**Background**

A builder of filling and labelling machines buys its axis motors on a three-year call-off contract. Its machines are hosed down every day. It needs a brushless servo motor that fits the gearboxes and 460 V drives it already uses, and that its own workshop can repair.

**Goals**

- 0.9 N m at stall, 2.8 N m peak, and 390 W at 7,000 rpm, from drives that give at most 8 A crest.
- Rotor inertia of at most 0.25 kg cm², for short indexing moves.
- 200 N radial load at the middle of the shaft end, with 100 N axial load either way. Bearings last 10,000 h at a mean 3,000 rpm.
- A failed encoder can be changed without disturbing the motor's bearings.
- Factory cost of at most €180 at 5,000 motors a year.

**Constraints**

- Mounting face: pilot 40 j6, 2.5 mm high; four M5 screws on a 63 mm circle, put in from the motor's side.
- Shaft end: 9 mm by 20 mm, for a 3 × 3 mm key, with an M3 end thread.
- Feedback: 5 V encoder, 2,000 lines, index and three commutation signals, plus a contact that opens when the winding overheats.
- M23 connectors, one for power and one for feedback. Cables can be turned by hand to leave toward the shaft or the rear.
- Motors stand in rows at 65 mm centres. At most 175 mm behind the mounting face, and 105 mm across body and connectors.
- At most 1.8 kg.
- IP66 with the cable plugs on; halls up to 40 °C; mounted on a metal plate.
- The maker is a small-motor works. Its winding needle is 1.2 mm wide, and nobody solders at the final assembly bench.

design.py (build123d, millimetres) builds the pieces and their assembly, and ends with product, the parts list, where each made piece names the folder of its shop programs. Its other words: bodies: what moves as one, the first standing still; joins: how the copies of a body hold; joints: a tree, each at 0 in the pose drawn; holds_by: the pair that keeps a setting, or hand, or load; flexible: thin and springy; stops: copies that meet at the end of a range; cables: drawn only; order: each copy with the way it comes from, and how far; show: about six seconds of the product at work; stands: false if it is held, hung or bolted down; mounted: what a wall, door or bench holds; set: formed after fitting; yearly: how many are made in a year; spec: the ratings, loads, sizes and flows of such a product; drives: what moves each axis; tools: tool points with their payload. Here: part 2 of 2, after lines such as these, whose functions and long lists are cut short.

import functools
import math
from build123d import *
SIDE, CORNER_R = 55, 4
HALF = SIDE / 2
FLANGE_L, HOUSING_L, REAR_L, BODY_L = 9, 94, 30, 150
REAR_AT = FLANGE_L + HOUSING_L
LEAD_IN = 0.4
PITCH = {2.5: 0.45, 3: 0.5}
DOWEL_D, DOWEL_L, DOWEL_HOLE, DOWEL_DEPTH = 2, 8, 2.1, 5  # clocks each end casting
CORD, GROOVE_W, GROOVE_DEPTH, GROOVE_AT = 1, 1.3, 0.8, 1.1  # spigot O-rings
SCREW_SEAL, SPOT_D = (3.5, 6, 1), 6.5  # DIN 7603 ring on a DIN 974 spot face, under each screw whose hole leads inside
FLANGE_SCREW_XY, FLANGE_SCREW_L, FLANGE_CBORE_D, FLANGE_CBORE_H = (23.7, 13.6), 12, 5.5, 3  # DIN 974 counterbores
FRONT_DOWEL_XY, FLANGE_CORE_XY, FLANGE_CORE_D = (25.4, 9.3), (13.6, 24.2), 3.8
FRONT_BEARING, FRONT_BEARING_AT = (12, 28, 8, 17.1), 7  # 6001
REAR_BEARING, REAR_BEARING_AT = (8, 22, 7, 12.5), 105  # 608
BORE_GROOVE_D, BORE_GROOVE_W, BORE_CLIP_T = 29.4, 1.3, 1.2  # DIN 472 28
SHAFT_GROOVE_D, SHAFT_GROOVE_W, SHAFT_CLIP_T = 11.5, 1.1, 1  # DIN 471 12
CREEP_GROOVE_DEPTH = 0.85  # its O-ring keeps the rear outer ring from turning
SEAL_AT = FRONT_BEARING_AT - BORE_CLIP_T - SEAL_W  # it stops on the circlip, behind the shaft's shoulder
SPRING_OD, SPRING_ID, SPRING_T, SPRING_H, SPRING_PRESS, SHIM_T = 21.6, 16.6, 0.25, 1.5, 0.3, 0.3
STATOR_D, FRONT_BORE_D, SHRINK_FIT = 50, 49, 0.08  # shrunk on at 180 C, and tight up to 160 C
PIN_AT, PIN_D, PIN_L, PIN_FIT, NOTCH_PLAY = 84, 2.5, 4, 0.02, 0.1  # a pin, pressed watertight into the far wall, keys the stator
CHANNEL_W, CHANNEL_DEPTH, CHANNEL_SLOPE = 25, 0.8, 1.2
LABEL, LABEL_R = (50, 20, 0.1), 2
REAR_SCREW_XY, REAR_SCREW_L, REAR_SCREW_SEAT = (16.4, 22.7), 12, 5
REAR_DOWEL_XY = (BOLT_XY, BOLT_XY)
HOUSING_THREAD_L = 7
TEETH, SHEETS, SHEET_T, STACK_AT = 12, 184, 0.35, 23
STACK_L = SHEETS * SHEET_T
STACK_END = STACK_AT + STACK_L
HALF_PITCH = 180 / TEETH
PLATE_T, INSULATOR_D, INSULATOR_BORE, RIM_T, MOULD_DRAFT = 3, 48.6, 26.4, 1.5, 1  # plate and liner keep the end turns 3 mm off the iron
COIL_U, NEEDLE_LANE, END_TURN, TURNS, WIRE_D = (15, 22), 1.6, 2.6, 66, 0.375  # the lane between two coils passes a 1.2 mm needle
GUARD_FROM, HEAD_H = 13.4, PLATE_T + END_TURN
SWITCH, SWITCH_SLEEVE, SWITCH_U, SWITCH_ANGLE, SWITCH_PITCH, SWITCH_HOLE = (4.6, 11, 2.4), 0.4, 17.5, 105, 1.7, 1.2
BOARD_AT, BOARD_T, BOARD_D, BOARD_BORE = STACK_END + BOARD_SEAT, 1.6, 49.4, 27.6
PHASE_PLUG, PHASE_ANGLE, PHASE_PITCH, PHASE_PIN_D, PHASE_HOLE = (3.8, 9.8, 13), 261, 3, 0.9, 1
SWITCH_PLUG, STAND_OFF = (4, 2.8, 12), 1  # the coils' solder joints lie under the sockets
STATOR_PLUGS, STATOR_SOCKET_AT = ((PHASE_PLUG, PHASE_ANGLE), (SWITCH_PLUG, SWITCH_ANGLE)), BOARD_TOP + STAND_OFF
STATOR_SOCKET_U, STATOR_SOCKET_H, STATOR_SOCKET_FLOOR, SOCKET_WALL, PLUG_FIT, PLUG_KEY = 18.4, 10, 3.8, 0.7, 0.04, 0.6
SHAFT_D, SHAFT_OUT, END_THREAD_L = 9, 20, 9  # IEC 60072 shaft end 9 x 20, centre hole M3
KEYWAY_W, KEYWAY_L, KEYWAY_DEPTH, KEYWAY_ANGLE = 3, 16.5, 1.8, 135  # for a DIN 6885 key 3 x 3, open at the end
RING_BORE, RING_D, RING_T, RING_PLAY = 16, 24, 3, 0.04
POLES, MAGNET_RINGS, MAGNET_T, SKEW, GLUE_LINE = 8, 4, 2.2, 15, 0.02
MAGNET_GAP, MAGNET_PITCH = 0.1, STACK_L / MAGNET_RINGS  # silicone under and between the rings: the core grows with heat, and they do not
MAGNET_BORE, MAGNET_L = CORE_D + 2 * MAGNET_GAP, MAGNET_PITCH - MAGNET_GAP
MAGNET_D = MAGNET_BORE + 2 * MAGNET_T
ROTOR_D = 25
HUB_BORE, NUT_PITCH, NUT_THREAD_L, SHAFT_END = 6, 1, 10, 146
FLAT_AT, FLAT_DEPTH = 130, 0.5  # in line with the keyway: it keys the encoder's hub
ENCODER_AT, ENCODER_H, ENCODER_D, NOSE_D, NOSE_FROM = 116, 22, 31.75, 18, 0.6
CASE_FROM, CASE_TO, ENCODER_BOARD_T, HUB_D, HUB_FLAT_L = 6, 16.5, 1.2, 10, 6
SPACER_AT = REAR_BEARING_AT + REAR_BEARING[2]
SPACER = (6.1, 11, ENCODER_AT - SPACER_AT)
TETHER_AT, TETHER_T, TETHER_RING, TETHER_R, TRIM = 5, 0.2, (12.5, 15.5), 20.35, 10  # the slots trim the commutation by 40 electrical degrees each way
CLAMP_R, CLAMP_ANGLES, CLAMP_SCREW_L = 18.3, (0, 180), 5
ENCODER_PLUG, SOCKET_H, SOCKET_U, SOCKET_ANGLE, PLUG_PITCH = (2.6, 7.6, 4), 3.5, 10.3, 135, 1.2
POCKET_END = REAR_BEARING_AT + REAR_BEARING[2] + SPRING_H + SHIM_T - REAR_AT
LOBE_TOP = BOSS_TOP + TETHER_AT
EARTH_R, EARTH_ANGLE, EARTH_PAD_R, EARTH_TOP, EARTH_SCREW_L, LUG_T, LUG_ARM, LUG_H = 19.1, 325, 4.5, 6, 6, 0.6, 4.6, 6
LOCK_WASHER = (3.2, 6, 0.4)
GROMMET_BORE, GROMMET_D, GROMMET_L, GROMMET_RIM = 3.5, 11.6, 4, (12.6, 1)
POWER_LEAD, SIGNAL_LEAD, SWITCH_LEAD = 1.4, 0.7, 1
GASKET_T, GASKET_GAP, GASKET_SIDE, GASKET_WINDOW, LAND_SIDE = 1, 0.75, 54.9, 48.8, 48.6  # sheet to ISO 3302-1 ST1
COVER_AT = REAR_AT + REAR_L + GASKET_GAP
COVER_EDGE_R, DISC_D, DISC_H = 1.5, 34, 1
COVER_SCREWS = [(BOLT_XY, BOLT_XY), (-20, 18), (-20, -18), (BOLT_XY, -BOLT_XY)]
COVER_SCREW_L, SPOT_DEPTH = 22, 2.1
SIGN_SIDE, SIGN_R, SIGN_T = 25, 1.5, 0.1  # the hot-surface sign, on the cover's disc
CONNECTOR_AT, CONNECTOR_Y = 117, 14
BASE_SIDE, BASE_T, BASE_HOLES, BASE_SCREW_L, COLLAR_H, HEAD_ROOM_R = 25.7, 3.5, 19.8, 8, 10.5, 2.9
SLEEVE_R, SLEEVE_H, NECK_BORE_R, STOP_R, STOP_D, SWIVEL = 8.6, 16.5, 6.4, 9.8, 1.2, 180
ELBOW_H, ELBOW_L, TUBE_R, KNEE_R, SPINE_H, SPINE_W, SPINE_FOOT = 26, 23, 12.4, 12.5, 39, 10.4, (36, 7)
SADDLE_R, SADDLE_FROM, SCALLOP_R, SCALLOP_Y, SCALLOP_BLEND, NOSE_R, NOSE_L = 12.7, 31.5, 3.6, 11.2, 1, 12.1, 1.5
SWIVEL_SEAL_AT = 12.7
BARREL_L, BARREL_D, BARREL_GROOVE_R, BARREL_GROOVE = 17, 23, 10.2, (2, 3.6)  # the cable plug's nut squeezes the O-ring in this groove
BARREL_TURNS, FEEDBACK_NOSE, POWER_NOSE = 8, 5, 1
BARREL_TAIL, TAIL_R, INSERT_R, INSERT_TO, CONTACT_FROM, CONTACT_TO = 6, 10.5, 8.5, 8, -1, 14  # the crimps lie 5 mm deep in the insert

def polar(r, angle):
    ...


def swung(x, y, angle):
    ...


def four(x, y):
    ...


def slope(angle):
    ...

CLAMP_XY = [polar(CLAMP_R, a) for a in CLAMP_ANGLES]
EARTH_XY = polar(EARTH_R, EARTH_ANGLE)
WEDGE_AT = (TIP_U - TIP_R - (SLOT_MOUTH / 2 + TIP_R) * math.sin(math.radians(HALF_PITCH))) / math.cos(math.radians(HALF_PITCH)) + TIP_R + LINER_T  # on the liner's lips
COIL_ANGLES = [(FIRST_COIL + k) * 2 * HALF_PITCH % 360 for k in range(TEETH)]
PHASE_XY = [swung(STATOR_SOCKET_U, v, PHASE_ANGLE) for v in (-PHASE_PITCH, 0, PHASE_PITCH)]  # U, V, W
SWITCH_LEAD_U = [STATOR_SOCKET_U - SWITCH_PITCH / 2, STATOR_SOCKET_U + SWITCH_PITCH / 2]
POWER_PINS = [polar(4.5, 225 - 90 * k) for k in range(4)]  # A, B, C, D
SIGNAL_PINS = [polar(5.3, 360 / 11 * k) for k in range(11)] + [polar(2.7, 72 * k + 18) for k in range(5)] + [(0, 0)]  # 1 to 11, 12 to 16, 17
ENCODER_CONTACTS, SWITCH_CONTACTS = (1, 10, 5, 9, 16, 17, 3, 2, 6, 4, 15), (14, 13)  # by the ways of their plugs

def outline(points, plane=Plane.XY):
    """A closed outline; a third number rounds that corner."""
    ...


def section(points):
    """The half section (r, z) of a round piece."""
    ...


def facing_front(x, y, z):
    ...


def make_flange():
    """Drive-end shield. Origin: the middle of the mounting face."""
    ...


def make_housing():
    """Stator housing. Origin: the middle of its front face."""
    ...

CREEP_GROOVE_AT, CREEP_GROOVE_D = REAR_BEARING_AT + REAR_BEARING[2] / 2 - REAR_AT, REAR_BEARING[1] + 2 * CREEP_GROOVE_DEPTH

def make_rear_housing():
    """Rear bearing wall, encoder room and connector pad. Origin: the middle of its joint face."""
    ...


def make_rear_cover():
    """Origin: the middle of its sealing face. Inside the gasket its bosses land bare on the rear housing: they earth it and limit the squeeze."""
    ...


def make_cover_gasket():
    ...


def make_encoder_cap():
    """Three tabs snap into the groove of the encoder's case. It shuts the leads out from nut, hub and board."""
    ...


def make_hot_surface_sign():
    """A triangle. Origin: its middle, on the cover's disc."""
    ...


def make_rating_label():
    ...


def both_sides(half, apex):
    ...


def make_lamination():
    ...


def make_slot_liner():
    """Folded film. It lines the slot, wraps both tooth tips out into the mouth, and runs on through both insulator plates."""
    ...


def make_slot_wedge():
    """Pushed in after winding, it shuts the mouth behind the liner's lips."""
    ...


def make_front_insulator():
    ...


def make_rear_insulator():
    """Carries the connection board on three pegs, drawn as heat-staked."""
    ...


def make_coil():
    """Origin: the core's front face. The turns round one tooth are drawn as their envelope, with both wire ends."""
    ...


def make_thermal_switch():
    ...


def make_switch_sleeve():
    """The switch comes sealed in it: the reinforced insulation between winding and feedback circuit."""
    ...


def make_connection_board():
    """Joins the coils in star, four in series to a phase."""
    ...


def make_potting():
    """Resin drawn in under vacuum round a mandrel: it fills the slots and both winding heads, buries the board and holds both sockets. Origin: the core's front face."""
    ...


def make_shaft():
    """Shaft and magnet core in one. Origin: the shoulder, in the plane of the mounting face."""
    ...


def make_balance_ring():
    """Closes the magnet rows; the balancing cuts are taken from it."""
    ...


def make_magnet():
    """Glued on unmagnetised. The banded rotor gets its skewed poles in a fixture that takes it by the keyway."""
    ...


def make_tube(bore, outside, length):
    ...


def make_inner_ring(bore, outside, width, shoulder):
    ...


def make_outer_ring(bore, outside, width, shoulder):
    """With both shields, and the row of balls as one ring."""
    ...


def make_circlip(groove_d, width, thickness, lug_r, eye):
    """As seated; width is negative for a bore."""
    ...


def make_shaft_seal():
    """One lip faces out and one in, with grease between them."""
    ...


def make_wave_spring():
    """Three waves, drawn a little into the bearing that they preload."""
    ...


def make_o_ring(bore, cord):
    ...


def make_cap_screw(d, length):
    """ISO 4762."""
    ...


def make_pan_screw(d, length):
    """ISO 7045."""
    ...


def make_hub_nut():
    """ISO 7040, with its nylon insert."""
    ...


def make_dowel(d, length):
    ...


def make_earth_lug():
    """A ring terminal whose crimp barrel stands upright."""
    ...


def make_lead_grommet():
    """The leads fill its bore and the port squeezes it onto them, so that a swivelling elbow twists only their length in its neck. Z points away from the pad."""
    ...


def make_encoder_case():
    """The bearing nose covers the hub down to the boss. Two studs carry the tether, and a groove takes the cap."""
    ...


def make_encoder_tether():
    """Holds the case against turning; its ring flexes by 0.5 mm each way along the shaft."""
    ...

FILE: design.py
def make_encoder_hub():
    """With the code disc. The flat in its bore, at +X, lies at the index and at the rising edge of commutation track U."""
    r, disc = HUB_D / 2, CASE_TO - 3
    with BuildPart() as p:
        revolve(section([(HUB_BORE / 2, 0.3), (HUB_BORE / 2 + 0.3, 0), (r, 0), (r, disc), (11, disc), (11, disc + 0.8), (r, disc + 0.8), (r, ENCODER_H), (HUB_BORE / 2, ENCODER_H)]), Axis.Z)
        with Locations((HUB_BORE / 2 - FLAT_DEPTH, 0, ENCODER_H)):
            Box(2 * FLAT_DEPTH, HUB_BORE, HUB_FLAT_L, align=(Align.MIN, Align.CENTER, Align.MAX))
    return p.part


def make_encoder_board():
    """With its line drivers and the keyed socket."""
    with BuildPart() as p:
        with BuildSketch():
            Circle(ENCODER_D / 2 - LEAD_IN)
            Circle(HUB_D / 2 + 0.5, mode=Mode.SUBTRACT)
        extrude(amount=ENCODER_BOARD_T)
        with BuildSketch(Plane.XY.offset(ENCODER_BOARD_T)):
            with PolarLocations(SOCKET_U, 2, SOCKET_ANGLE + 90):
                Rectangle(4, 10)
        extrude(amount=1.5)
        with Locations(Location((*polar(SOCKET_U, SOCKET_ANGLE), ENCODER_BOARD_T), (0, 0, SOCKET_ANGLE))):
            add(make_socket(ENCODER_PLUG, SOCKET_H, 0))
    return p.part


def plug_outline(plug, fit):
    """One corner is cut off, as its key."""
    x, y = ((side + fit) / 2 for side in plug[:2])
    return outline([(x, y), (-x, y), (-x, PLUG_KEY - y), (PLUG_KEY - x, -y), (x, -y)])


def make_plug(plug):
    with BuildPart() as p:
        extrude(plug_outline(plug, PLUG_FIT), plug[2])
        chamfer(p.edges().group_by(Axis.Z)[0], 0.3)
    return p.part


def make_socket(plug, height, floor, pins=()):
    with BuildPart(mode=Mode.PRIVATE) as p:
        with BuildSketch():
            Rectangle(plug[0] + 2 * SOCKET_WALL, plug[1] + 2 * SOCKET_WALL)
        extrude(amount=height)
        extrude(Plane.XY.offset(floor) * plug_outline(plug, 0), height, mode=Mode.SUBTRACT)
        for v in pins:
            with Locations((0, v)):
                Cylinder(PHASE_PIN_D / 2, STAND_OFF + BOARD_T, align=(Align.CENTER, Align.CENTER, Align.MAX))
    return p.part


def make_connector_base():
    """Z points away from the pad. The collar is scalloped round the screw heads, and a half-round groove stops the swivel."""
    a, b = SWIVEL_SEAL_AT - 0.7, SWIVEL_SEAL_AT + 0.7
    with BuildPart() as p:
        revolve(section([(0, BASE_T), (KNEE_R, BASE_T), (KNEE_R, COLLAR_H - 0.3), (KNEE_R - 0.3, COLLAR_H), (SLEEVE_R, COLLAR_H), (SLEEVE_R, a), (SLEEVE_R - 0.75, a),
                         (SLEEVE_R - 0.75, b), (SLEEVE_R, b), (SLEEVE_R, SLEEVE_H - 1.5), (SLEEVE_R + 0.7, SLEEVE_H - 1.5), (SLEEVE_R + 0.7, SLEEVE_H), (0, SLEEVE_H)]), Axis.Z)
        with GridLocations(BASE_HOLES, BASE_HOLES, 2, 2):
            Hole(HEAD_ROOM_R, COLLAR_H)
        with BuildSketch():
            RectangleRounded(BASE_SIDE, BASE_SIDE, 2.8)
            with GridLocations(BASE_HOLES, BASE_HOLES, 2, 2):
                Circle(2.7 / 2, mode=Mode.SUBTRACT)
        extrude(amount=BASE_T)
        Hole(NECK_BORE_R)
        revolve(section([(7.4, 0), (9.4, 0), (9.4, 1.15), (7.4, 1.15)]), Axis.Z, mode=Mode.SUBTRACT)
        with BuildSketch(Plane.XY.offset(COLLAR_H)):
            SlotArc(Edge.make_circle(STOP_R, start_angle=0, end_angle=SWIVEL), STOP_D + 0.04)
        extrude(amount=-1.5, mode=Mode.SUBTRACT)
    return p.part


def scallop():
    """Lets the driver reach a base screw. Its walls flare toward +Y, where they blend into the elbow's side."""
    r, flare = SCALLOP_R, SCALLOP_R + SCALLOP_BLEND
    with BuildPart(mode=Mode.PRIVATE) as p:
        with BuildSketch():
            with BuildLine():
                RadiusArc((r, 0), (-r, 0), r)
                Polyline((-r, 0), (-flare, 1.5 * SCALLOP_BLEND), (-flare, r), (flare, r), (flare, 1.5 * SCALLOP_BLEND), (r, 0))
            make_face()
        extrude(amount=SPINE_H)
    return p.part


def make_connector_elbow():
    """In the base's frame, with the mouth along +X: a neck and a tube, with a raised saddle and a flat spine along its back."""
    foot, mouth, play = COLLAR_H + 0.05, Plane.YZ.offset(ELBOW_L), 0.05
    with BuildPart(mode=Mode.PRIVATE) as spine:
        extrude(outline(both_sides([(ELBOW_H, -SPINE_FOOT[1]), (SPINE_FOOT[0], -SPINE_FOOT[1]), (SPINE_H, -SPINE_W / 2)], (SPINE_H, 0)),
                        Plane((ELBOW_L, 0, 0), (0, 0, 1), (-1, 0, 0))), ELBOW_L + KNEE_R)
        with BuildSketch():
            SlotCenterPoint((ELBOW_L, 0), (0, 0), 2 * KNEE_R - 0.4)
        extrude(amount=SPINE_H + 1, mode=Mode.INTERSECT)
        chamfer(spine.faces().sort_by(Axis.Z)[-1].edges().filter_by(GeomType.CIRCLE), 0.8)
    with BuildPart() as p:
        revolve(section([(0, foot), (KNEE_R - 0.3, foot), (KNEE_R, foot + 0.3), (KNEE_R, SPINE_H - 0.4, 11.5), (0, SPINE_H - 0.4)]), Axis.Z)
        with BuildSketch(mouth):
            with Locations((0, ELBOW_H)):
                Circle(SADDLE_R)
            with Locations((0, SADDLE_FROM)):
                Rectangle(SIDE, SIDE, align=(Align.CENTER, Align.MIN), mode=Mode.INTERSECT)
            with Locations((0, ELBOW_H)):
                Circle(TUBE_R)
        extrude(amount=-ELBOW_L)
        add(spine.part)
        with Locations(MOUTH):
            add(elbow_nose())
        with Locations(*[Location((x, y), 180 * (y < 0)) for x, y in four(BASE_HOLES / 2, SCALLOP_Y)]):
            add(scallop(), mode=Mode.SUBTRACT)
        r, bead = SLEEVE_R + play, SLEEVE_H - 1.5 - play
        revolve(section([(0, 0), (r, 0), (r, bead), (r + 0.7, bead), (r + 0.7, SLEEVE_H + play), (NECK_BORE_R + 0.2, SLEEVE_H + play),
                         (NECK_BORE_R + 0.2, ELBOW_H + NECK_BORE_R + 1, 2), (0, ELBOW_H + NECK_BORE_R + 1)]), Axis.Z, mode=Mode.SUBTRACT)
        for radius, depth in ((TAIL_R, BARREL_TAIL), (NECK_BORE_R, ELBOW_L)):
            with BuildSketch(mouth):
                with Locations((0, ELBOW_H)):
                    Circle(radius)
            extrude(amount=-depth, mode=Mode.SUBTRACT)
        with Locations((-STOP_R, 0, foot - 0.6)):
            Cylinder(STOP_D / 2, 1.2)
    return p.part


def elbow_nose():
    """The round lip at the elbow's mouth, behind a seam."""
    with BuildPart(mode=Mode.PRIVATE) as p:
        revolve(section([(TAIL_R, 0), (NOSE_R - 0.3, 0), (NOSE_R, 0.4), (NOSE_R, NOSE_L, 0.4), (TAIL_R, NOSE_L)]), Axis.Z)
    return p.part


def barrel(nose):
    """Takes the cable plug's M23 x 1 nut. Z points to the mouth; the thread's turns are drawn as shallow rings."""
    r, plain, (a, b) = BARREL_D / 2, BARREL_D / 2 - 0.7, BARREL_GROOVE
    first, last = BARREL_L - nose - BARREL_TURNS, BARREL_L - nose
    with BuildPart(mode=Mode.PRIVATE) as p:
        revolve(section([(INSERT_R, -BARREL_TAIL), (TAIL_R, -BARREL_TAIL), (TAIL_R, NOSE_L), (r, NOSE_L), (r, a), (BARREL_GROOVE_R, a), (BARREL_GROOVE_R, b), (r, b),
                         (r, last), (plain, last + 0.7), (plain, BARREL_L), (9.7, BARREL_L), (9.7, 5), (INSERT_R, 5)]), Axis.Z)
        with Locations(*[(0, 0, first + k + 0.5) for k in range(BARREL_TURNS)]):
            Torus(r + 1.2, 1.27, mode=Mode.SUBTRACT)
        with Locations((0, 9.4, 10)):
            Box(1.6, 1.4, 10)  # polarising key
    return p.part


def make_feedback_barrel():
    with BuildPart() as p:
        add(barrel(FEEDBACK_NOSE))
    return p.part


def make_power_barrel():
    with BuildPart() as p:
        add(barrel(POWER_NOSE))
        with Locations((0, BARREL_D / 2, BARREL_L - 4.5)):
            Box(0.9, 2, 10, mode=Mode.SUBTRACT)  # index groove
    return p.part


def make_earth_clip():
    """Bonds contact D to the barrel, and so to the elbow."""
    x, y = POWER_PINS[3]
    with BuildPart(mode=Mode.PRIVATE) as p:
        with BuildSketch():
            with PolarLocations(math.hypot(x, y), 1, math.degrees(math.atan2(y, x))):
                Rectangle(INSERT_R, 1, align=(Align.MIN, Align.CENTER))
            Circle(INSERT_R, mode=Mode.INTERSECT)
            with Locations((x, y)):
                Circle(1, mode=Mode.SUBTRACT)
        extrude(amount=3)
    return p.part


def make_insert(pins, pin_d, clip=None):
    with BuildPart() as p:
        with BuildSketch(Plane.XY.offset(-BARREL_TAIL)):
            Circle(INSERT_R)
            with Locations(*pins):
                Circle(pin_d / 2, mode=Mode.SUBTRACT)
        extrude(amount=BARREL_TAIL + INSERT_TO)
        if clip:
            add(clip, mode=Mode.SUBTRACT)
    return p.part


def make_contact(d):
    with BuildPart() as p:
        revolve(section([(0, CONTACT_FROM), (d / 2, CONTACT_FROM), (d / 2, CONTACT_TO - d / 2), (d / 5, CONTACT_TO), (0, CONTACT_TO)]), Axis.Z)
    return p.part


# ---------------------------------------------------------------- places

AXIS = Plane(origin=(0, 0, HALF), x_dir=(0, 1, 0), z_dir=(1, 0, 0)).location


def at(station, x=0, y=0, turn=0):
    return AXIS * Location((x, y, station), (0, 0, turn))


def at_front(station, x=0, y=0):
    return AXIS * facing_front(x, y, station)


def pad(y):
    """A connector's frame on the pad."""
    return Plane(origin=(CONNECTOR_AT, -HALF, HALF + y), x_dir=(-1, 0, 0), z_dir=(0, -1, 0)).location


FEEDBACK, POWER = pad(CONNECTOR_Y), pad(-CONNECTOR_Y)
MOUTH = Plane(origin=(ELBOW_L, 0, ELBOW_H), x_dir=(0, 1, 0), z_dir=(1, 0, 0)).location
ENCODER_TOP = ENCODER_AT + CASE_TO + ENCODER_BOARD_T
SEALED_SCREWS = [(REAR_AT + REAR_SCREW_SEAT, four(*REAR_SCREW_XY)), (BODY_L - SPOT_DEPTH, COVER_SCREWS)]
LUG_TURN = EARTH_ANGLE - 97
WEDGE = Plane(origin=(WEDGE_AT, 0, 0), x_dir=(0, 0, 1), z_dir=(1, 0, 0)).location
PHASE_SOCKET = at(STATOR_SOCKET_AT, *polar(STATOR_SOCKET_U, PHASE_ANGLE), PHASE_ANGLE)
SWITCH_SOCKET = at(STATOR_SOCKET_AT, *polar(STATOR_SOCKET_U, SWITCH_ANGLE), SWITCH_ANGLE)

if __name__ == "__main__":
    lamination, liner, wedge, coil, magnet, balance_ring = make_lamination(), make_slot_liner(), make_slot_wedge(), make_coil(), make_magnet(), make_balance_ring()
    flange_screw, rear_screw, cover_screw = make_cap_screw(2.5, FLANGE_SCREW_L), make_cap_screw(3, REAR_SCREW_L), make_cap_screw(3, COVER_SCREW_L)
    base_screw, clamp_screw, screw_seal, earth_clip = make_cap_screw(2.5, BASE_SCREW_L), make_cap_screw(2.5, CLAMP_SCREW_L), make_tube(*SCREW_SEAL), make_earth_clip()
    base, elbow, power_contact, signal_contact, dowel = make_connector_base(), make_connector_elbow(), make_contact(2), make_contact(1), make_dowel(DOWEL_D, DOWEL_L)
    grommet, base_ring, swivel_ring, barrel_ring = make_lead_grommet(), make_o_ring(15, 1.5), make_o_ring(15.5, 1), make_o_ring(2 * BARREL_GROOVE_R, 1.5)
    assembly = Compound(children=[
        at(FLANGE_L) * make_housing(),  # Housing-1
        at(0) * make_flange(),  # Flange-1
        at(REAR_AT) * make_rear_housing(),  # Rear housing-1
        at(COVER_AT) * make_rear_cover(),  # Rear cover-1
        at(COVER_AT - (GASKET_GAP + GASKET_T) / 2) * make_cover_gasket(),  # Cover gasket-1
        Location((FLANGE_L + HOUSING_L / 2, 0, CHANNEL_DEPTH - LABEL[2])) * make_rating_label(),  # Rating label-1
        at(BODY_L + DISC_H) * make_hot_surface_sign(),  # Hot surface sign-1
        at(FLANGE_L + GROOVE_AT + GROOVE_W / 2) * make_o_ring(FRONT_BORE_D - GROOVE_DEPTH - CORD, CORD),  # Front O-ring-1
        at(REAR_AT - GROOVE_AT - GROOVE_W / 2) * make_o_ring(STATOR_D - GROOVE_DEPTH - CORD, CORD),  # Rear O-ring-1
        at(FLANGE_L - DOWEL_L / 2, *FRONT_DOWEL_XY) * dowel,  # Dowel-1
        at(REAR_AT - DOWEL_L / 2, *REAR_DOWEL_XY) * dowel,  # Dowel-2
        at(PIN_AT, HALF) * Rot(0, -90, 0) * make_dowel(PIN_D, PIN_L),  # Stator pin-1
        *[at_front(FLANGE_CBORE_H, x, y) * flange_screw for x, y in four(*FLANGE_SCREW_XY)],  # Flange screw
        *[at(station, x, y) * screw_seal for station, places in SEALED_SCREWS for x, y in places],  # Screw seal
        *[at(REAR_AT + REAR_SCREW_SEAT + SCREW_SEAL[2], x, y) * rear_screw for x, y in four(*REAR_SCREW_XY)],  # Rear housing screw
        *[at(BODY_L - SPOT_DEPTH + SCREW_SEAL[2], x, y) * cover_screw for x, y in COVER_SCREWS],  # Cover screw
        *[at(STACK_AT + k * SHEET_T) * lamination for k in range(SHEETS)],  # Lamination
        *[at(STACK_AT - PLATE_T, turn=a + HALF_PITCH) * liner for a in COIL_ANGLES],  # Slot liner
        *[at(STACK_AT + STACK_L / 2, turn=a + HALF_PITCH) * WEDGE * wedge for a in COIL_ANGLES],  # Slot wedge
        at_front(STACK_AT) * make_front_insulator(),  # Front insulator-1
        at(STACK_END) * make_rear_insulator(),  # Rear insulator-1
        *[at(STACK_AT, turn=a) * coil for a in COIL_ANGLES],  # Coil
        at(STACK_END + HEAD_H, turn=SWITCH_ANGLE) * make_thermal_switch(),  # Thermal switch-1
        at(STACK_END + HEAD_H, turn=SWITCH_ANGLE) * make_switch_sleeve(),  # Switch sleeve-1
        at(BOARD_AT) * make_connection_board(),  # Connection board-1
        PHASE_SOCKET * make_socket(PHASE_PLUG, STATOR_SOCKET_H, STATOR_SOCKET_FLOOR, (-PHASE_PITCH, 0, PHASE_PITCH)),  # Phase socket-1
        PHASE_SOCKET * Pos(0, 0, STATOR_SOCKET_FLOOR) * make_plug(PHASE_PLUG),  # Phase plug-1
        SWITCH_SOCKET * make_socket(SWITCH_PLUG, STATOR_SOCKET_H, STATOR_SOCKET_FLOOR),  # Switch socket-1
        SWITCH_SOCKET * Pos(0, 0, STATOR_SOCKET_FLOOR) * make_plug(SWITCH_PLUG),  # Switch plug-1
        at(STACK_AT) * make_potting(),  # Potting-1
        at(0, turn=KEYWAY_ANGLE) * make_shaft(),  # Shaft-1
        *[at(STACK_AT + MAGNET_GAP / 2 + k * MAGNET_PITCH) * magnet for k in range(MAGNET_RINGS)],  # Magnet
        at(STACK_AT) * make_tube(MAGNET_D + 2 * GLUE_LINE, ROTOR_D, STACK_L),  # Rotor band-1
        *[at(station) * balance_ring for station in (STACK_AT - RING_T, STACK_END)],  # Balance ring
        at(FRONT_BEARING_AT) * make_inner_ring(*FRONT_BEARING),  # Front bearing inner-1
        at(FRONT_BEARING_AT) * make_outer_ring(*FRONT_BEARING),  # Front bearing outer-1
        at(REAR_BEARING_AT) * make_inner_ring(*REAR_BEARING),  # Rear bearing inner-1
        at(REAR_BEARING_AT) * make_outer_ring(*REAR_BEARING),  # Rear bearing outer-1
        at(FRONT_BEARING_AT - BORE_CLIP_T) * make_circlip(BORE_GROOVE_D, -2.7, BORE_CLIP_T, 2.2, 2),  # Bore circlip-1
        at(FRONT_BEARING_AT - SHAFT_CLIP_T) * make_circlip(SHAFT_GROOVE_D, 1.7, SHAFT_CLIP_T, 1.6, 1.7),  # Shaft circlip-1
        at(SEAL_AT) * make_shaft_seal(),  # Shaft seal-1
        at(REAR_BEARING_AT + REAR_BEARING[2] - SPRING_PRESS) * make_wave_spring(),  # Wave spring-1
        at(REAR_AT + POCKET_END - SHIM_T) * make_tube(15, REAR_BEARING[1] - 0.1, SHIM_T),  # Shim-1
        at(REAR_AT + CREEP_GROOVE_AT) * make_o_ring(REAR_BEARING[1] + CREEP_GROOVE_DEPTH - CORD, CORD),  # Bearing O-ring-1
        at(SPACER_AT) * make_tube(*SPACER),  # Hub spacer-1
        at(ENCODER_AT) * make_encoder_case(),  # Encoder case-1
        at(ENCODER_AT) * make_encoder_tether(),  # Encoder tether-1
        at(ENCODER_AT, turn=KEYWAY_ANGLE) * make_encoder_hub(),  # Encoder hub-1
        at(ENCODER_AT + CASE_TO) * make_encoder_board(),  # Encoder board-1
        at(ENCODER_TOP, *polar(SOCKET_U, SOCKET_ANGLE), SOCKET_ANGLE) * make_plug(ENCODER_PLUG),  # Encoder plug-1
        at(ENCODER_AT) * make_encoder_cap(),  # Encoder cap-1
        at(ENCODER_AT + ENCODER_H) * make_hub_nut(),  # Hub nut-1
        *[at(REAR_AT + LOBE_TOP + TETHER_T, x, y) * clamp_screw for x, y in CLAMP_XY],  # Clamp screw
        at(REAR_AT + EARTH_TOP, *EARTH_XY, LUG_TURN) * make_earth_lug(),  # Earth lug-1
        at(REAR_AT + EARTH_TOP + LUG_T, *EARTH_XY) * make_tube(*LOCK_WASHER),  # Earth washer-1
        at(REAR_AT + EARTH_TOP + LUG_T + LOCK_WASHER[2], *EARTH_XY) * make_pan_screw(3, EARTH_SCREW_L),  # Earth screw-1
        FEEDBACK * base,  # Feedback base-1
        FEEDBACK * Pos(0, 0, SWIVEL_SEAL_AT) * swivel_ring,  # Feedback swivel seal-1
        FEEDBACK * elbow,  # Feedback elbow-1
        FEEDBACK * MOUTH * make_feedback_barrel(),  # Feedback barrel-1
        FEEDBACK * MOUTH * Pos(0, 0, sum(BARREL_GROOVE) / 2) * barrel_ring,  # Feedback barrel seal-1
        FEEDBACK * MOUTH * make_insert(SIGNAL_PINS, 1),  # Feedback insert-1
        *[FEEDBACK * MOUTH * Pos(x, y) * signal_contact for x, y in SIGNAL_PINS],  # Feedback contact
        POWER * Rot(0, 0, 180) * base,  # Power base-1
        POWER * Pos(0, 0, SWIVEL_SEAL_AT) * swivel_ring,  # Power swivel seal-1
        POWER * elbow,  # Power elbow-1
        POWER * MOUTH * make_power_barrel(),  # Power barrel-1
        POWER * MOUTH * Pos(0, 0, sum(BARREL_GROOVE) / 2) * barrel_ring,  # Power barrel seal-1
        POWER * MOUTH * make_insert(POWER_PINS, 2, earth_clip),  # Power insert-1
        POWER * MOUTH * earth_clip,  # Power earth clip-1
        *[POWER * MOUTH * Pos(x, y) * power_contact for x, y in POWER_PINS],  # Power contact
        *[side * grommet for side in (FEEDBACK, POWER)],  # Lead grommet
        *[side * Pos(0, 0, 0.575) * base_ring for side in (FEEDBACK, POWER)],  # Base O-ring
        *[side * Pos(x, y, BASE_T) * base_screw for side in (FEEDBACK, POWER) for x, y in four(BASE_HOLES / 2, BASE_HOLES / 2)],  # Base screw
    ])


# ---------------------------------------------------------------- wiring

def spot(x, y, station):
    return Vector(station, x, HALF + y)


def lead(corners, d, colour, elbow):
    """A lead along a polyline whose corners are bent at 3.2 d or more; its last bend and its end swivel with the elbow."""
    ways = [(b - a).normalized() for a, b in zip(corners, corners[1:])]
    points = [(corners[0], ways[0])]
    for corner, a, b in zip(corners[1:], ways, ways[1:]):
        reach = max(3.2 * d * slope(a.get_angle(b) / 2), 0.5)
        points += [(corner - a * reach, a), (corner + b * reach, b)]
    points.append((corners[-1], ways[-1]))
    return {"d": d, "finish": colour + " plastic", "through": [[elbow if k >= len(points) - 3 else "frame", list(p), list(w)] for k, (p, w) in enumerate(points)]}


def to_contact(side, place, x, pin):
    """Corners from x in the encoder room, through the grommet at place (y, station) in the bundle, and fanning out up the neck to the contact's crimp."""
    y, station, far = side * CONNECTOR_Y, CONNECTOR_AT, -HALF - ELBOW_H - pin[1]
    bundle = [spot(at_x, y + fan * place[0], station + fan * place[1]) for at_x, fan in ((x, 1), (-HALF - GROMMET_RIM[1] - 1, 1), (-HALF - COLLAR_H, 3))]
    return [*bundle, spot(far, y - pin[0], station + pin[1] / 2), spot(far, y - pin[0], station - ELBOW_L - CONTACT_FROM)]


def power_leads():
    """The phases arch over from their plug, one above the other; the earth lead runs round the wall outside them."""
    plug_top, crimp, half = STATOR_SOCKET_AT + STATOR_SOCKET_FLOOR + PHASE_PLUG[2], REAR_AT + EARTH_TOP + LUG_H, POWER_LEAD / 2
    lug = [p + q for p, q in zip(EARTH_XY, polar(LUG_ARM, LUG_TURN))]
    routes = [[spot(*xy, plug_top), spot(*xy, plug_top + rise)] for xy, rise in zip(PHASE_XY, (8, 10, 14))]
    routes.append([spot(*lug, crimp), spot(*lug, crimp + 6), spot(*polar(21.6, 280), crimp + 6), spot(*polar(21.6, 250), crimp + 2)])
    places = [(half, -half), (half, half), (-half, half), (-half, -half)]
    return [lead(route + to_contact(-1, place, x, pin), POWER_LEAD, colour, "power elbow")
            for route, place, x, pin, colour in zip(routes, places, (-18, -21, -22, -18), POWER_PINS, ("brown", "black", "blue", "green"))]


def feedback_leads():
    """The encoder's leads cross the cap's deck and drop past its skirt; the switch's pair joins them at the grommet."""
    leads, plug_top, switch_top = [], ENCODER_TOP + ENCODER_PLUG[2], STATOR_SOCKET_AT + STATOR_SOCKET_FLOOR + SWITCH_PLUG[2]
    colours = ["blue", "black", "grey", "white", "violet", "orange", "red", "black", "brown", "grey", "white"]  # green and yellow are kept for earth, IEC 60204-1
    bundle = [(0.3 - column * SIGNAL_LEAD, (k - (count - 1) / 2) * SIGNAL_LEAD) for column, count in enumerate((4, 4, 3)) for k in range(count)]
    places = [bundle[seat] for seat in (0, 4, 1, 5, 2, 6, 10, 8, 3, 9, 7)]
    for k, (place, contact, colour) in enumerate(zip(places, ENCODER_CONTACTS, colours)):
        row, v = k % 2 - 0.5, (k // 2 - 2.5) * PLUG_PITCH
        start, edge, arch = swung(SOCKET_U + row * PLUG_PITCH, v, SOCKET_ANGLE), swung(19 - row, v, SOCKET_ANGLE), plug_top + 3 - row
        corners = [spot(*start, plug_top), spot(*start, arch), spot(*edge, arch)]
        leads.append(lead(corners + to_contact(1, place, -14.5 - 1.4 * place[1], SIGNAL_PINS[contact - 1]), SIGNAL_LEAD, colour, "feedback elbow"))
    for u, way, contact in zip(SWITCH_LEAD_U, (-1, 1), SWITCH_CONTACTS):
        xy, place = polar(u, SWITCH_ANGLE), (1.15, way * SWITCH_LEAD / 2)
        corners = [spot(*xy, switch_top), spot(*xy, switch_top + 5 + way)]
        leads.append(lead(corners + to_contact(1, place, -20, SIGNAL_PINS[contact - 1]), SWITCH_LEAD, "white", "feedback elbow"))
    return leads


# ---------------------------------------------------------------- product

def copies(name, count):
    return [f"{name}-{k + 1}" for k in range(count)]


def thread(male, d, pitch, start, end):
    return {"male": male, "d": d, "pitch": pitch, "from": list(start), "to": list(end)}


def holes(size, places, z, depth):
    return [thread(False, size, PITCH[size], (x, y, z), (x, y, z + depth)) for x, y in places]


def put(names, way=None, travel=30, **more):
    return {"put": [names] if isinstance(names, str) else names, **({"from": way, "travel": travel} if way else {}), **more}


def connector(side, unit, contacts, contact_grams):
    parts = {"base": ("black paint", "zinc", 16), "elbow": ("black paint", "zinc", 30), "barrel": ("#b9b58a metal", "brass", 10), "insert": ("grey plastic", "PA6", 3),
             "swivel seal": ("black rubber", "rubber FKM", 0.1), "barrel seal": ("black rubber", "rubber FKM", 0.2), "contact": ("gold", "brass", contact_grams)}
    pieces = {f"{side} {part}": {"bought": unit, "finish": finish, "material": material, "grams": grams} for part, (finish, material, grams) in parts.items()}
    moving = [f"{side} {part}-1" for part in ("elbow", "barrel", "barrel seal", "insert")] + copies(f"{side} contact", contacts)
    return pieces, moving, [f"{side} base-1", f"{side} swivel seal-1"]


FRONT, REAR, OUTWARD = [-1, 0, 0], [1, 0, 0], [0, -1, 0]
SHEET_COPIES, LINERS, COILS, MAGNETS = copies("Lamination", SHEETS), copies("Slot liner", TEETH), copies("Coil", TEETH), copies("Magnet", MAGNET_RINGS)
WEDGES = copies("Slot wedge", TEETH)
ENCODER = "optical encoder, 2000 lines with 8-pole commutation, 5 V 100 mA, 120 C, 6 mm hub with a flat, on a slotted spring tether"
THERMOSTAT = "bimetal thermal switch 140 C, normally closed, 24 V, with sleeve and leads of reinforced insulation for 600 V windings, tested at 4 kV"
FEEDBACK_PIECES, FEEDBACK_MOVING, FEEDBACK_FIXED = connector("Feedback", "M23 swivel receptacle, 17 signal contacts, 60 V 7 A, IP67", len(SIGNAL_PINS), 0.1)

POWER_PIECES, POWER_MOVING, POWER_FIXED = connector("Power", "M23 swivel receptacle, 3 power contacts and earth, 630 V 20 A, IP67", len(POWER_PINS), 0.4)
POWER_PIECES["Power earth clip"] = {**POWER_PIECES["Power contact"], "finish": "tin", "grams": 0.1}
POWER_MOVING.append("Power earth clip-1")
BEARING_STEEL = {"material": "bearing steel 100Cr6", "finish": "steel"}
PAINTED = {"finish": "black paint", "inside": "aluminium"}  # pilot, fits, joint faces, spot faces and the earth pad are masked and stay bright

product = {
    "name": "Brushless servo motor, 55 mm frame",
    "yearly": 5000,
    "pieces": {
        "Housing": {"folder": "housing", "material": "aluminium 6063-T6", **PAINTED,
                    "threads": holes(2.5, four(*FLANGE_SCREW_XY), 0, HOUSING_THREAD_L) + holes(3, four(*REAR_SCREW_XY), HOUSING_L, -HOUSING_THREAD_L)},
        "Flange": {"folder": "flange", "material": "aluminium A380", **PAINTED},
        "Rear housing": {"folder": "rear_housing", "material": "aluminium A380", **PAINTED},
        "Rear cover": {"folder": "rear_cover", "material": "aluminium A380", **PAINTED},
        "Cover gasket": {"folder": "cover_gasket", "material": "rubber NBR", "finish": "black rubber"},
        "Rating label": {"folder": "rating_label", "material": "PET", "finish": "light grey plastic"},
        "Lamination": {"folder": "lamination", "material": "electrical steel M270-35A", "finish": "steel"},
        "Slot liner": {"folder": "slot_liner", "material": "PPSU", "finish": "white plastic", "flexible": True},
        "Slot wedge": {"folder": "slot_wedge", "material": "PPSU", "finish": "white plastic"},
        "Front insulator": {"folder": "front_insulator", "material": "PPS-GF40", "finish": "black plastic"},
        "Rear insulator": {"folder": "rear_insulator", "material": "PPS-GF40", "finish": "black plastic", "set": True},
        "Connection board": {"folder": "connection_board", "material": "FR4", "finish": "green plastic"},
        "Shaft": {"folder": "shaft", "material": "steel C45", "finish": "steel", "threads": [thread(True, HUB_BORE, NUT_PITCH, (0, 0, SHAFT_END - NUT_THREAD_L), (0, 0, SHAFT_END))]},
        "Balance ring": {"folder": "balance_ring", "material": "brass C360", "finish": "brass"},
        "Encoder cap": {"folder": "encoder_cap", "material": "PA6", "finish": "black plastic"},
        "Coil": {"bought": f"enamelled copper wire {WIRE_D} mm, class H, {TURNS} turns", "material": "copper", "finish": "copper", "grams": 10},
        "Potting": {"bought": "heat-conducting epoxy potting resin, class H", "material": "epoxy resin", "finish": "#c9a15a plastic", "grams": 42},
        "Thermal switch": {"bought": THERMOSTAT, "finish": "steel", "grams": 1},
        "Switch sleeve": {"bought": THERMOSTAT, "material": "aramid and polyimide, two plies", "finish": "white plastic", "grams": 0.1},
        "Phase socket": {"bought": "keyed board header, 3 ways at 3 mm, 600 V 8.5 A", "material": "PPS-GF40", "finish": "black plastic", "grams": 0.9},
        "Phase plug": {"bought": "keyed latching crimp plug, 3 ways at 3 mm, 600 V 8.5 A", "material": "PA6-GF30 V0", "finish": "black plastic", "grams": 0.7},
        "Switch socket": {"bought": "keyed crimp socket, 2 ways, 1 A", "material": "PPS-GF40", "finish": "white plastic", "grams": 0.3},
        "Switch plug": {"bought": "keyed latching crimp plug, 2 ways, 1 A", "material": "PA6-GF30 V0", "finish": "white plastic", "grams": 0.2},
        "Magnet": {"bought": f"radially oriented NdFeB ring N40SH, {MAGNET_D:g} x {MAGNET_BORE:g} x {MAGNET_L:g}, for {POLES} poles skewed by {SKEW} degrees over the rotor",
                   "material": "NdFeB", "finish": "nickel", "grams": 18.6},
        "Rotor band": {"bought": "aramid cord, wound wet with epoxy", "material": "aramid cord", "finish": "#c8b040 plastic", "grams": 1.3},
        "Front bearing inner": {"bought": "BEARING 6001 2Z C3", **BEARING_STEEL, "grams": 6},
        "Front bearing outer": {"bought": "BEARING 6001 2Z C3", **BEARING_STEEL, "grams": 16},
        "Rear bearing inner": {"bought": "BEARING 608 2Z C3", **BEARING_STEEL, "grams": 3},
        "Rear bearing outer": {"bought": "BEARING 608 2Z C3", **BEARING_STEEL, "grams": 9},
        "Bore circlip": {"bought": "circlip DIN 472 28x1.2", "material": "spring steel", "finish": "blackened steel", "grams": 1.8, "flexible": True},
        "Shaft circlip": {"bought": "circlip DIN 471 12x1", "material": "spring steel", "finish": "blackened steel", "grams": 0.5, "flexible": True},
        "Shaft seal": {"bought": "radial shaft seal DIN 3760 AS 12x28x5, two lips, greased", "material": "rubber FKM", "finish": "black rubber", "grams": 3},
        "Wave spring": {"bought": "wave spring washer for bearing 608, free height 2.5, 40 N at 1.5", "material": "spring steel", "finish": "steel", "grams": 0.3, "flexible": True},
        "Shim": {"bought": "shim ring DIN 988 15x22x0.3", "material": "steel", "finish": "steel", "grams": 0.5},
        "Hub spacer": {"bought": "spacer sleeve {:g}x{:g}x{:g}, ground faces".format(*SPACER), "material": "steel", "finish": "steel", "grams": 2.1},
        "Encoder case": {"bought": ENCODER, "material": "aluminium", "finish": "aluminium", "grams": 27},
        "Encoder tether": {"bought": ENCODER, "material": "stainless spring steel 301", "finish": "steel", "grams": 0.5, "flexible": True},
        "Encoder hub": {"bought": ENCODER, "material": "brass", "finish": "brass", "grams": 12},
        "Encoder board": {"bought": ENCODER, "material": "FR4", "finish": "#b0803c plastic", "grams": 5},
        "Encoder plug": {"bought": "keyed crimp plug, 12 ways, 1 A", "material": "PA6", "finish": "white plastic", "grams": 0.3},
        "Earth lug": {"bought": "ring terminal M3, 0.5 mm2, angled", "material": "copper", "finish": "tin", "grams": 0.4},
        "Lead grommet": {"bought": "strain-relief grommet for an 11 mm hole and a 3.5 mm cable", "material": "silicone rubber", "finish": "black rubber", "grams": 0.6},
        "Hot surface sign": {"bought": f"hot surface warning sign ISO 7010 W017, {SIGN_SIDE} mm, self-adhesive, for 150 C", "material": "PET", "finish": "#f2c200 plastic", "grams": 0.04},
        **FEEDBACK_PIECES,
        **POWER_PIECES,
        "Front O-ring": {"bought": "ORING 47x1", "material": "rubber FKM"},
        "Rear O-ring": {"bought": "ORING 48x1", "material": "rubber FKM"},
        "Bearing O-ring": {"bought": "ORING 22x1", "material": "rubber FKM"},
        "Base O-ring": {"bought": "ORING 15x1.5", "material": "rubber FKM"},
        "Screw seal": {"bought": "sealing ring DIN 7603 A 3.5x6x1", "material": "aluminium", "finish": "aluminium", "grams": 0.05},
        # Every screw goes in with medium threadlocker, except the earth screw, which has its lock washer
        "Dowel": {"bought": f"ISO2338 {DOWEL_D}x{DOWEL_L}"},
        "Stator pin": {"bought": f"ISO2338 {PIN_D}x{PIN_L}", "finish": "black paint"},
        "Flange screw": {"bought": f"ISO4762 M2.5x{FLANGE_SCREW_L}", "finish": "blackened steel"},
        "Rear housing screw": {"bought": f"ISO4762 M3x{REAR_SCREW_L}", "finish": "blackened steel"},
        "Cover screw": {"bought": f"ISO4762 M3x{COVER_SCREW_L}", "finish": "blackened steel"},
        "Base screw": {"bought": f"ISO4762 M2.5x{BASE_SCREW_L}", "finish": "black paint"},
        "Clamp screw": {"bought": f"ISO4762 M2.5x{CLAMP_SCREW_L}"},
        "Earth screw": {"bought": f"ISO7045 M3x{EARTH_SCREW_L}"},
        "Earth washer": {"bought": "serrated lock washer DIN 6798 A 3.2", "material": "spring steel", "finish": "zinc steel", "grams": 0.06},  # drawn flat
        "Hub nut": {"bought": f"ISO7040 M{HUB_BORE}"},  # at 2.5 N m it clamps hub, spacer and bearing with 50 MPa on the brass
    },
    "bodies": {
        "frame": ["Housing-1"],
        "rotor": ["Shaft-1", *MAGNETS, "Rotor band-1", *copies("Balance ring", 2), "Front bearing inner-1", "Rear bearing inner-1", "Shaft circlip-1", "Hub spacer-1", "Encoder hub-1", "Hub nut-1"],
        "feedback elbow": FEEDBACK_MOVING,
        "power elbow": POWER_MOVING,
    },
    "joins": [
        *[[a, b, "glue"] for a, b in zip(SHEET_COPIES, SHEET_COPIES[1:])],  # bonding varnish
        *[[sheet, "Housing-1", "press"] for sheet in SHEET_COPIES],
        *[[piece, "Potting-1", "glue"] for piece in ("Front insulator-1", "Rear insulator-1", "Switch sleeve-1", "Switch socket-1", "Connection board-1", "Housing-1", *COILS, *LINERS, *WEDGES)],
        *[[piece, "Connection board-1", "solder"] for piece in (*COILS, "Phase socket-1")],
        ["Rear insulator-1", "Connection board-1", "stake"],
        *[[piece, "Shaft-1", "glue"] for piece in MAGNETS],  # heat-curing silicone adhesive, cured at 150 C with the rings centred in a sleeve
        *[[piece, "Shaft-1", "glue"] for piece in copies("Balance ring", 2)],
        *[[piece, "Rotor band-1", "glue"] for piece in MAGNETS],
        *[[piece, "Shaft-1", "press"] for piece in ("Front bearing inner-1", "Rear bearing inner-1")],
        ["Front bearing outer-1", "Flange-1", "glue"],  # 175 C retaining compound: the ring neither creeps nor shuttles when the flange is hot
        ["Shaft seal-1", "Flange-1", "press"],
        ["Stator pin-1", "Housing-1", "press"],
        *[[piece, "Housing-1", "press"] for piece in copies("Dowel", 2)],  # m6 in H7, a light drive fit; each is shut in between two blind holes
        *[[piece, "Rear housing-1", "press"] for piece in copies("Lead grommet", 2)],
        ["Bore circlip-1", "Flange-1", "snap"],
        ["Shaft circlip-1", "Shaft-1", "snap"],
        ["Encoder cap-1", "Encoder case-1", "snap"],
        # Each plug is held by its sprung contacts and its latch
        ["Encoder plug-1", "Encoder board-1", "press"],
        ["Phase plug-1", "Phase socket-1", "press"],
        ["Switch plug-1", "Switch socket-1", "press"],
        ["Rating label-1", "Housing-1", "glue"],
        ["Hot surface sign-1", "Rear cover-1", "glue"],
    ],
    "joints": [
        {"name": "shaft", "type": "hinge", "on": "frame", "moves": "rotor", "at": [FRONT_BEARING_AT + FRONT_BEARING[2] / 2, 0, HALF], "axis": [1, 0, 0]},
        {"name": "feedback swivel", "type": "hinge", "on": "frame", "moves": "feedback elbow", "at": [CONNECTOR_AT, -HALF - COLLAR_H, HALF + CONNECTOR_Y], "axis": [0, 1, 0],
         "range": [0, SWIVEL], "holds_by": ["Feedback swivel seal-1", "Feedback elbow-1"]},
        {"name": "power swivel", "type": "hinge", "on": "frame", "moves": "power elbow", "at": [CONNECTOR_AT, -HALF - COLLAR_H, HALF - CONNECTOR_Y], "axis": [0, -1, 0],
         "range": [0, SWIVEL], "holds_by": ["Power swivel seal-1", "Power elbow-1"]},
    ],
    "stops": [{"joint": f"{side.lower()} swivel", "at": angle, "between": [f"{side} elbow-1", f"{side} base-1"]} for side in ("Feedback", "Power") for angle in (0, SWIVEL)],
    # Direct drive. Four coils a phase give 41 V per 1000 rpm cold and 0.62 N m per A rms hot.
    # Rated is the torque at stall; at 7000 rpm it falls to 0.53 N m
    "drives": [{"joint": "shaft", "by": ["Coil-1", "Magnet-1"], "rated": 0.9, "peak": 2.8, "speed": 7000 * 6, "brake": False}],
    "tools": [{"on": "Shaft-1", "at": [-SHAFT_OUT / 2, 0, HALF], "payload_kg": 20}],  # a motor has no payload: this is the estimated radial load on its shaft
    # The drive stands in its cabinet, with the current limit, the emergency stop and safe torque-off.
    # Motor: 3 x 460 V from the drive, 2 A crest at stall and 7 A peak; power contacts A, B, C, 0.5 mm2 leads, phase plug, connection board, coils in star.
    # Earth: power contact D, by its clip to the elbow, and by a 0.5 mm2 lead to a ring lug on its own screw in the rear housing.
    # Encoder: 5 V 100 mA from the drive on feedback contacts 9 and 10; A, B and index pairs on 1 to 6, commutation on 15 to 17; 0.08 mm2 leads to its plug.
    # Thermal switch: the drive's 24 V 10 mA input, on feedback contacts 13 and 14; double-insulated leads to its plug. There is no brake and no fan.
    # Each connector comes to the motor with its leads, grommet and plugs on. Their arches are all the slack there is: enough to plug in and to trim the encoder.
    "cables": power_leads() + feedback_leads(),
    "order": [
        {"group": "board", "steps": [
            put("Connection board-1"),
            put("Phase socket-1", REAR, 10)]},  # soldered from below while the board is loose
        {"group": "stator", "steps": [
            put(SHEET_COPIES[0]),
            *[put(sheet, REAR, 5) for sheet in SHEET_COPIES[1:]],
            put("Front insulator-1", FRONT, 10),
            put(LINERS, REAR, 70),
            put("Rear insulator-1", REAR, 10),
            put(COILS, in_place="wound"),
            put(WEDGES, FRONT, 75),
            put(["Thermal switch-1", "Switch sleeve-1"], REAR, 15),
            put("@board", REAR, 10),
            put("Switch socket-1", REAR, 10)]},
        {"group": "rotor", "steps": [
            put("Shaft-1"),
            put("Balance ring-1", FRONT, 45),
            *[put(ring, REAR, 130) for ring in MAGNETS],
            put("Balance ring-2", REAR, 60),
            put("Rotor band-1", in_place="wound"),
            put(["Rear bearing inner-1", "Rear bearing outer-1"], REAR, 45)]},
        {"group": "drive end", "steps": [
            put("Flange-1"),
            put(["Front bearing inner-1", "Front bearing outer-1"], FRONT, 20),
            put("Bore circlip-1", FRONT, 15),
            put("Front O-ring-1", REAR, 10),
            put("@rotor", REAR, 40),
            put("Shaft circlip-1", FRONT, 30),
            put("Shaft seal-1", FRONT, 30)]},
        {"group": "rear end", "steps": [
            put("Rear housing-1"),
            put("Rear O-ring-1", FRONT, 10),
            put("Shim-1", FRONT, 20),
            put("Wave spring-1", FRONT, 20),
            put("Bearing O-ring-1", FRONT, 15)]},
        put("Housing-1"),
        put("Stator pin-1", [0, 1, 0], 10),
        put("@stator", REAR, 95),  # held by its bore on a mandrel, it drops into the hot housing with 0.1 of play
        put("Potting-1", in_place="poured"),
        put("Dowel-1", FRONT, 10),
        put("Dowel-2", REAR, 10),
        put("@drive end", FRONT, 140),
        put(copies("Flange screw", 4), FRONT, 20),
        put("@rear end", REAR, 50),
        put(copies("Screw seal", 8)[:4], REAR, 30),
        put(copies("Rear housing screw", 4), REAR, 45),
        put(copies("Lead grommet", 2), OUTWARD, 10),
        put(copies("Base O-ring", 2), OUTWARD, 10),
        put(POWER_FIXED + POWER_MOVING, OUTWARD, 20),
        put(FEEDBACK_FIXED + FEEDBACK_MOVING, OUTWARD, 45),
        put(copies("Base screw", 8), OUTWARD, 50),
        put(["Phase plug-1", "Switch plug-1"], REAR, 35),
        put("Earth lug-1", REAR, 35),
        put("Earth washer-1", REAR, 35),
        put("Earth screw-1", REAR, 35),
        put("Hub spacer-1", REAR, 40),
        put(["Encoder case-1", "Encoder tether-1", "Encoder hub-1", "Encoder board-1"], REAR, 35),
        put("Hub nut-1", REAR, 10),
        # Pin, keyway and flat bring the commutation within a few degrees. The case is turned in its slots until track U meets the back-EMF, then clamped.
        put(copies("Clamp screw", 2), REAR, 35),
        put("Encoder cap-1", REAR, 25),
        put("Encoder plug-1", REAR, 15),
        put("Cover gasket-1", REAR, 15),
        put("Rear cover-1", REAR, 20),
        put(copies("Screw seal", 8)[4:], REAR, 10),
        put(copies("Cover screw", 4), REAR, 30),
        put("Rating label-1", [0, 0, -1], 10),
        put("Hot surface sign-1", REAR, 10),
    ],
    "stands": False,
    "mounted": ["Flange-1"],  # in use, four M5 screws hold it to the machine
    "show": [
        {"move": {"shaft": 90}, "seconds": 0.6},
        {"move": {"shaft": 180}, "seconds": 0.6},
        {"move": {"shaft": 1440}, "seconds": 2, "steady": True},
        {"move": {"shaft": 720, "feedback swivel": 90}, "seconds": 1.5},
        {"move": {"shaft": 0, "feedback swivel": 0}, "seconds": 1.5},
    ],
    "spec": {
        "size": [172, 94, 55], "grams": 1550, "volts": 460, "watts": 390, "ip": 66,  # with both cable plugs on
        "mates": [["Flange-1", "PCD 63"]],
        "loads": [{"joint": "shaft", "newton_metres": 2.8}, {"on": "Shaft-1", "newtons": 200, "way": [0, 0, -1], "at": [-SHAFT_OUT / 2, 0, HALF]}],
    },
}
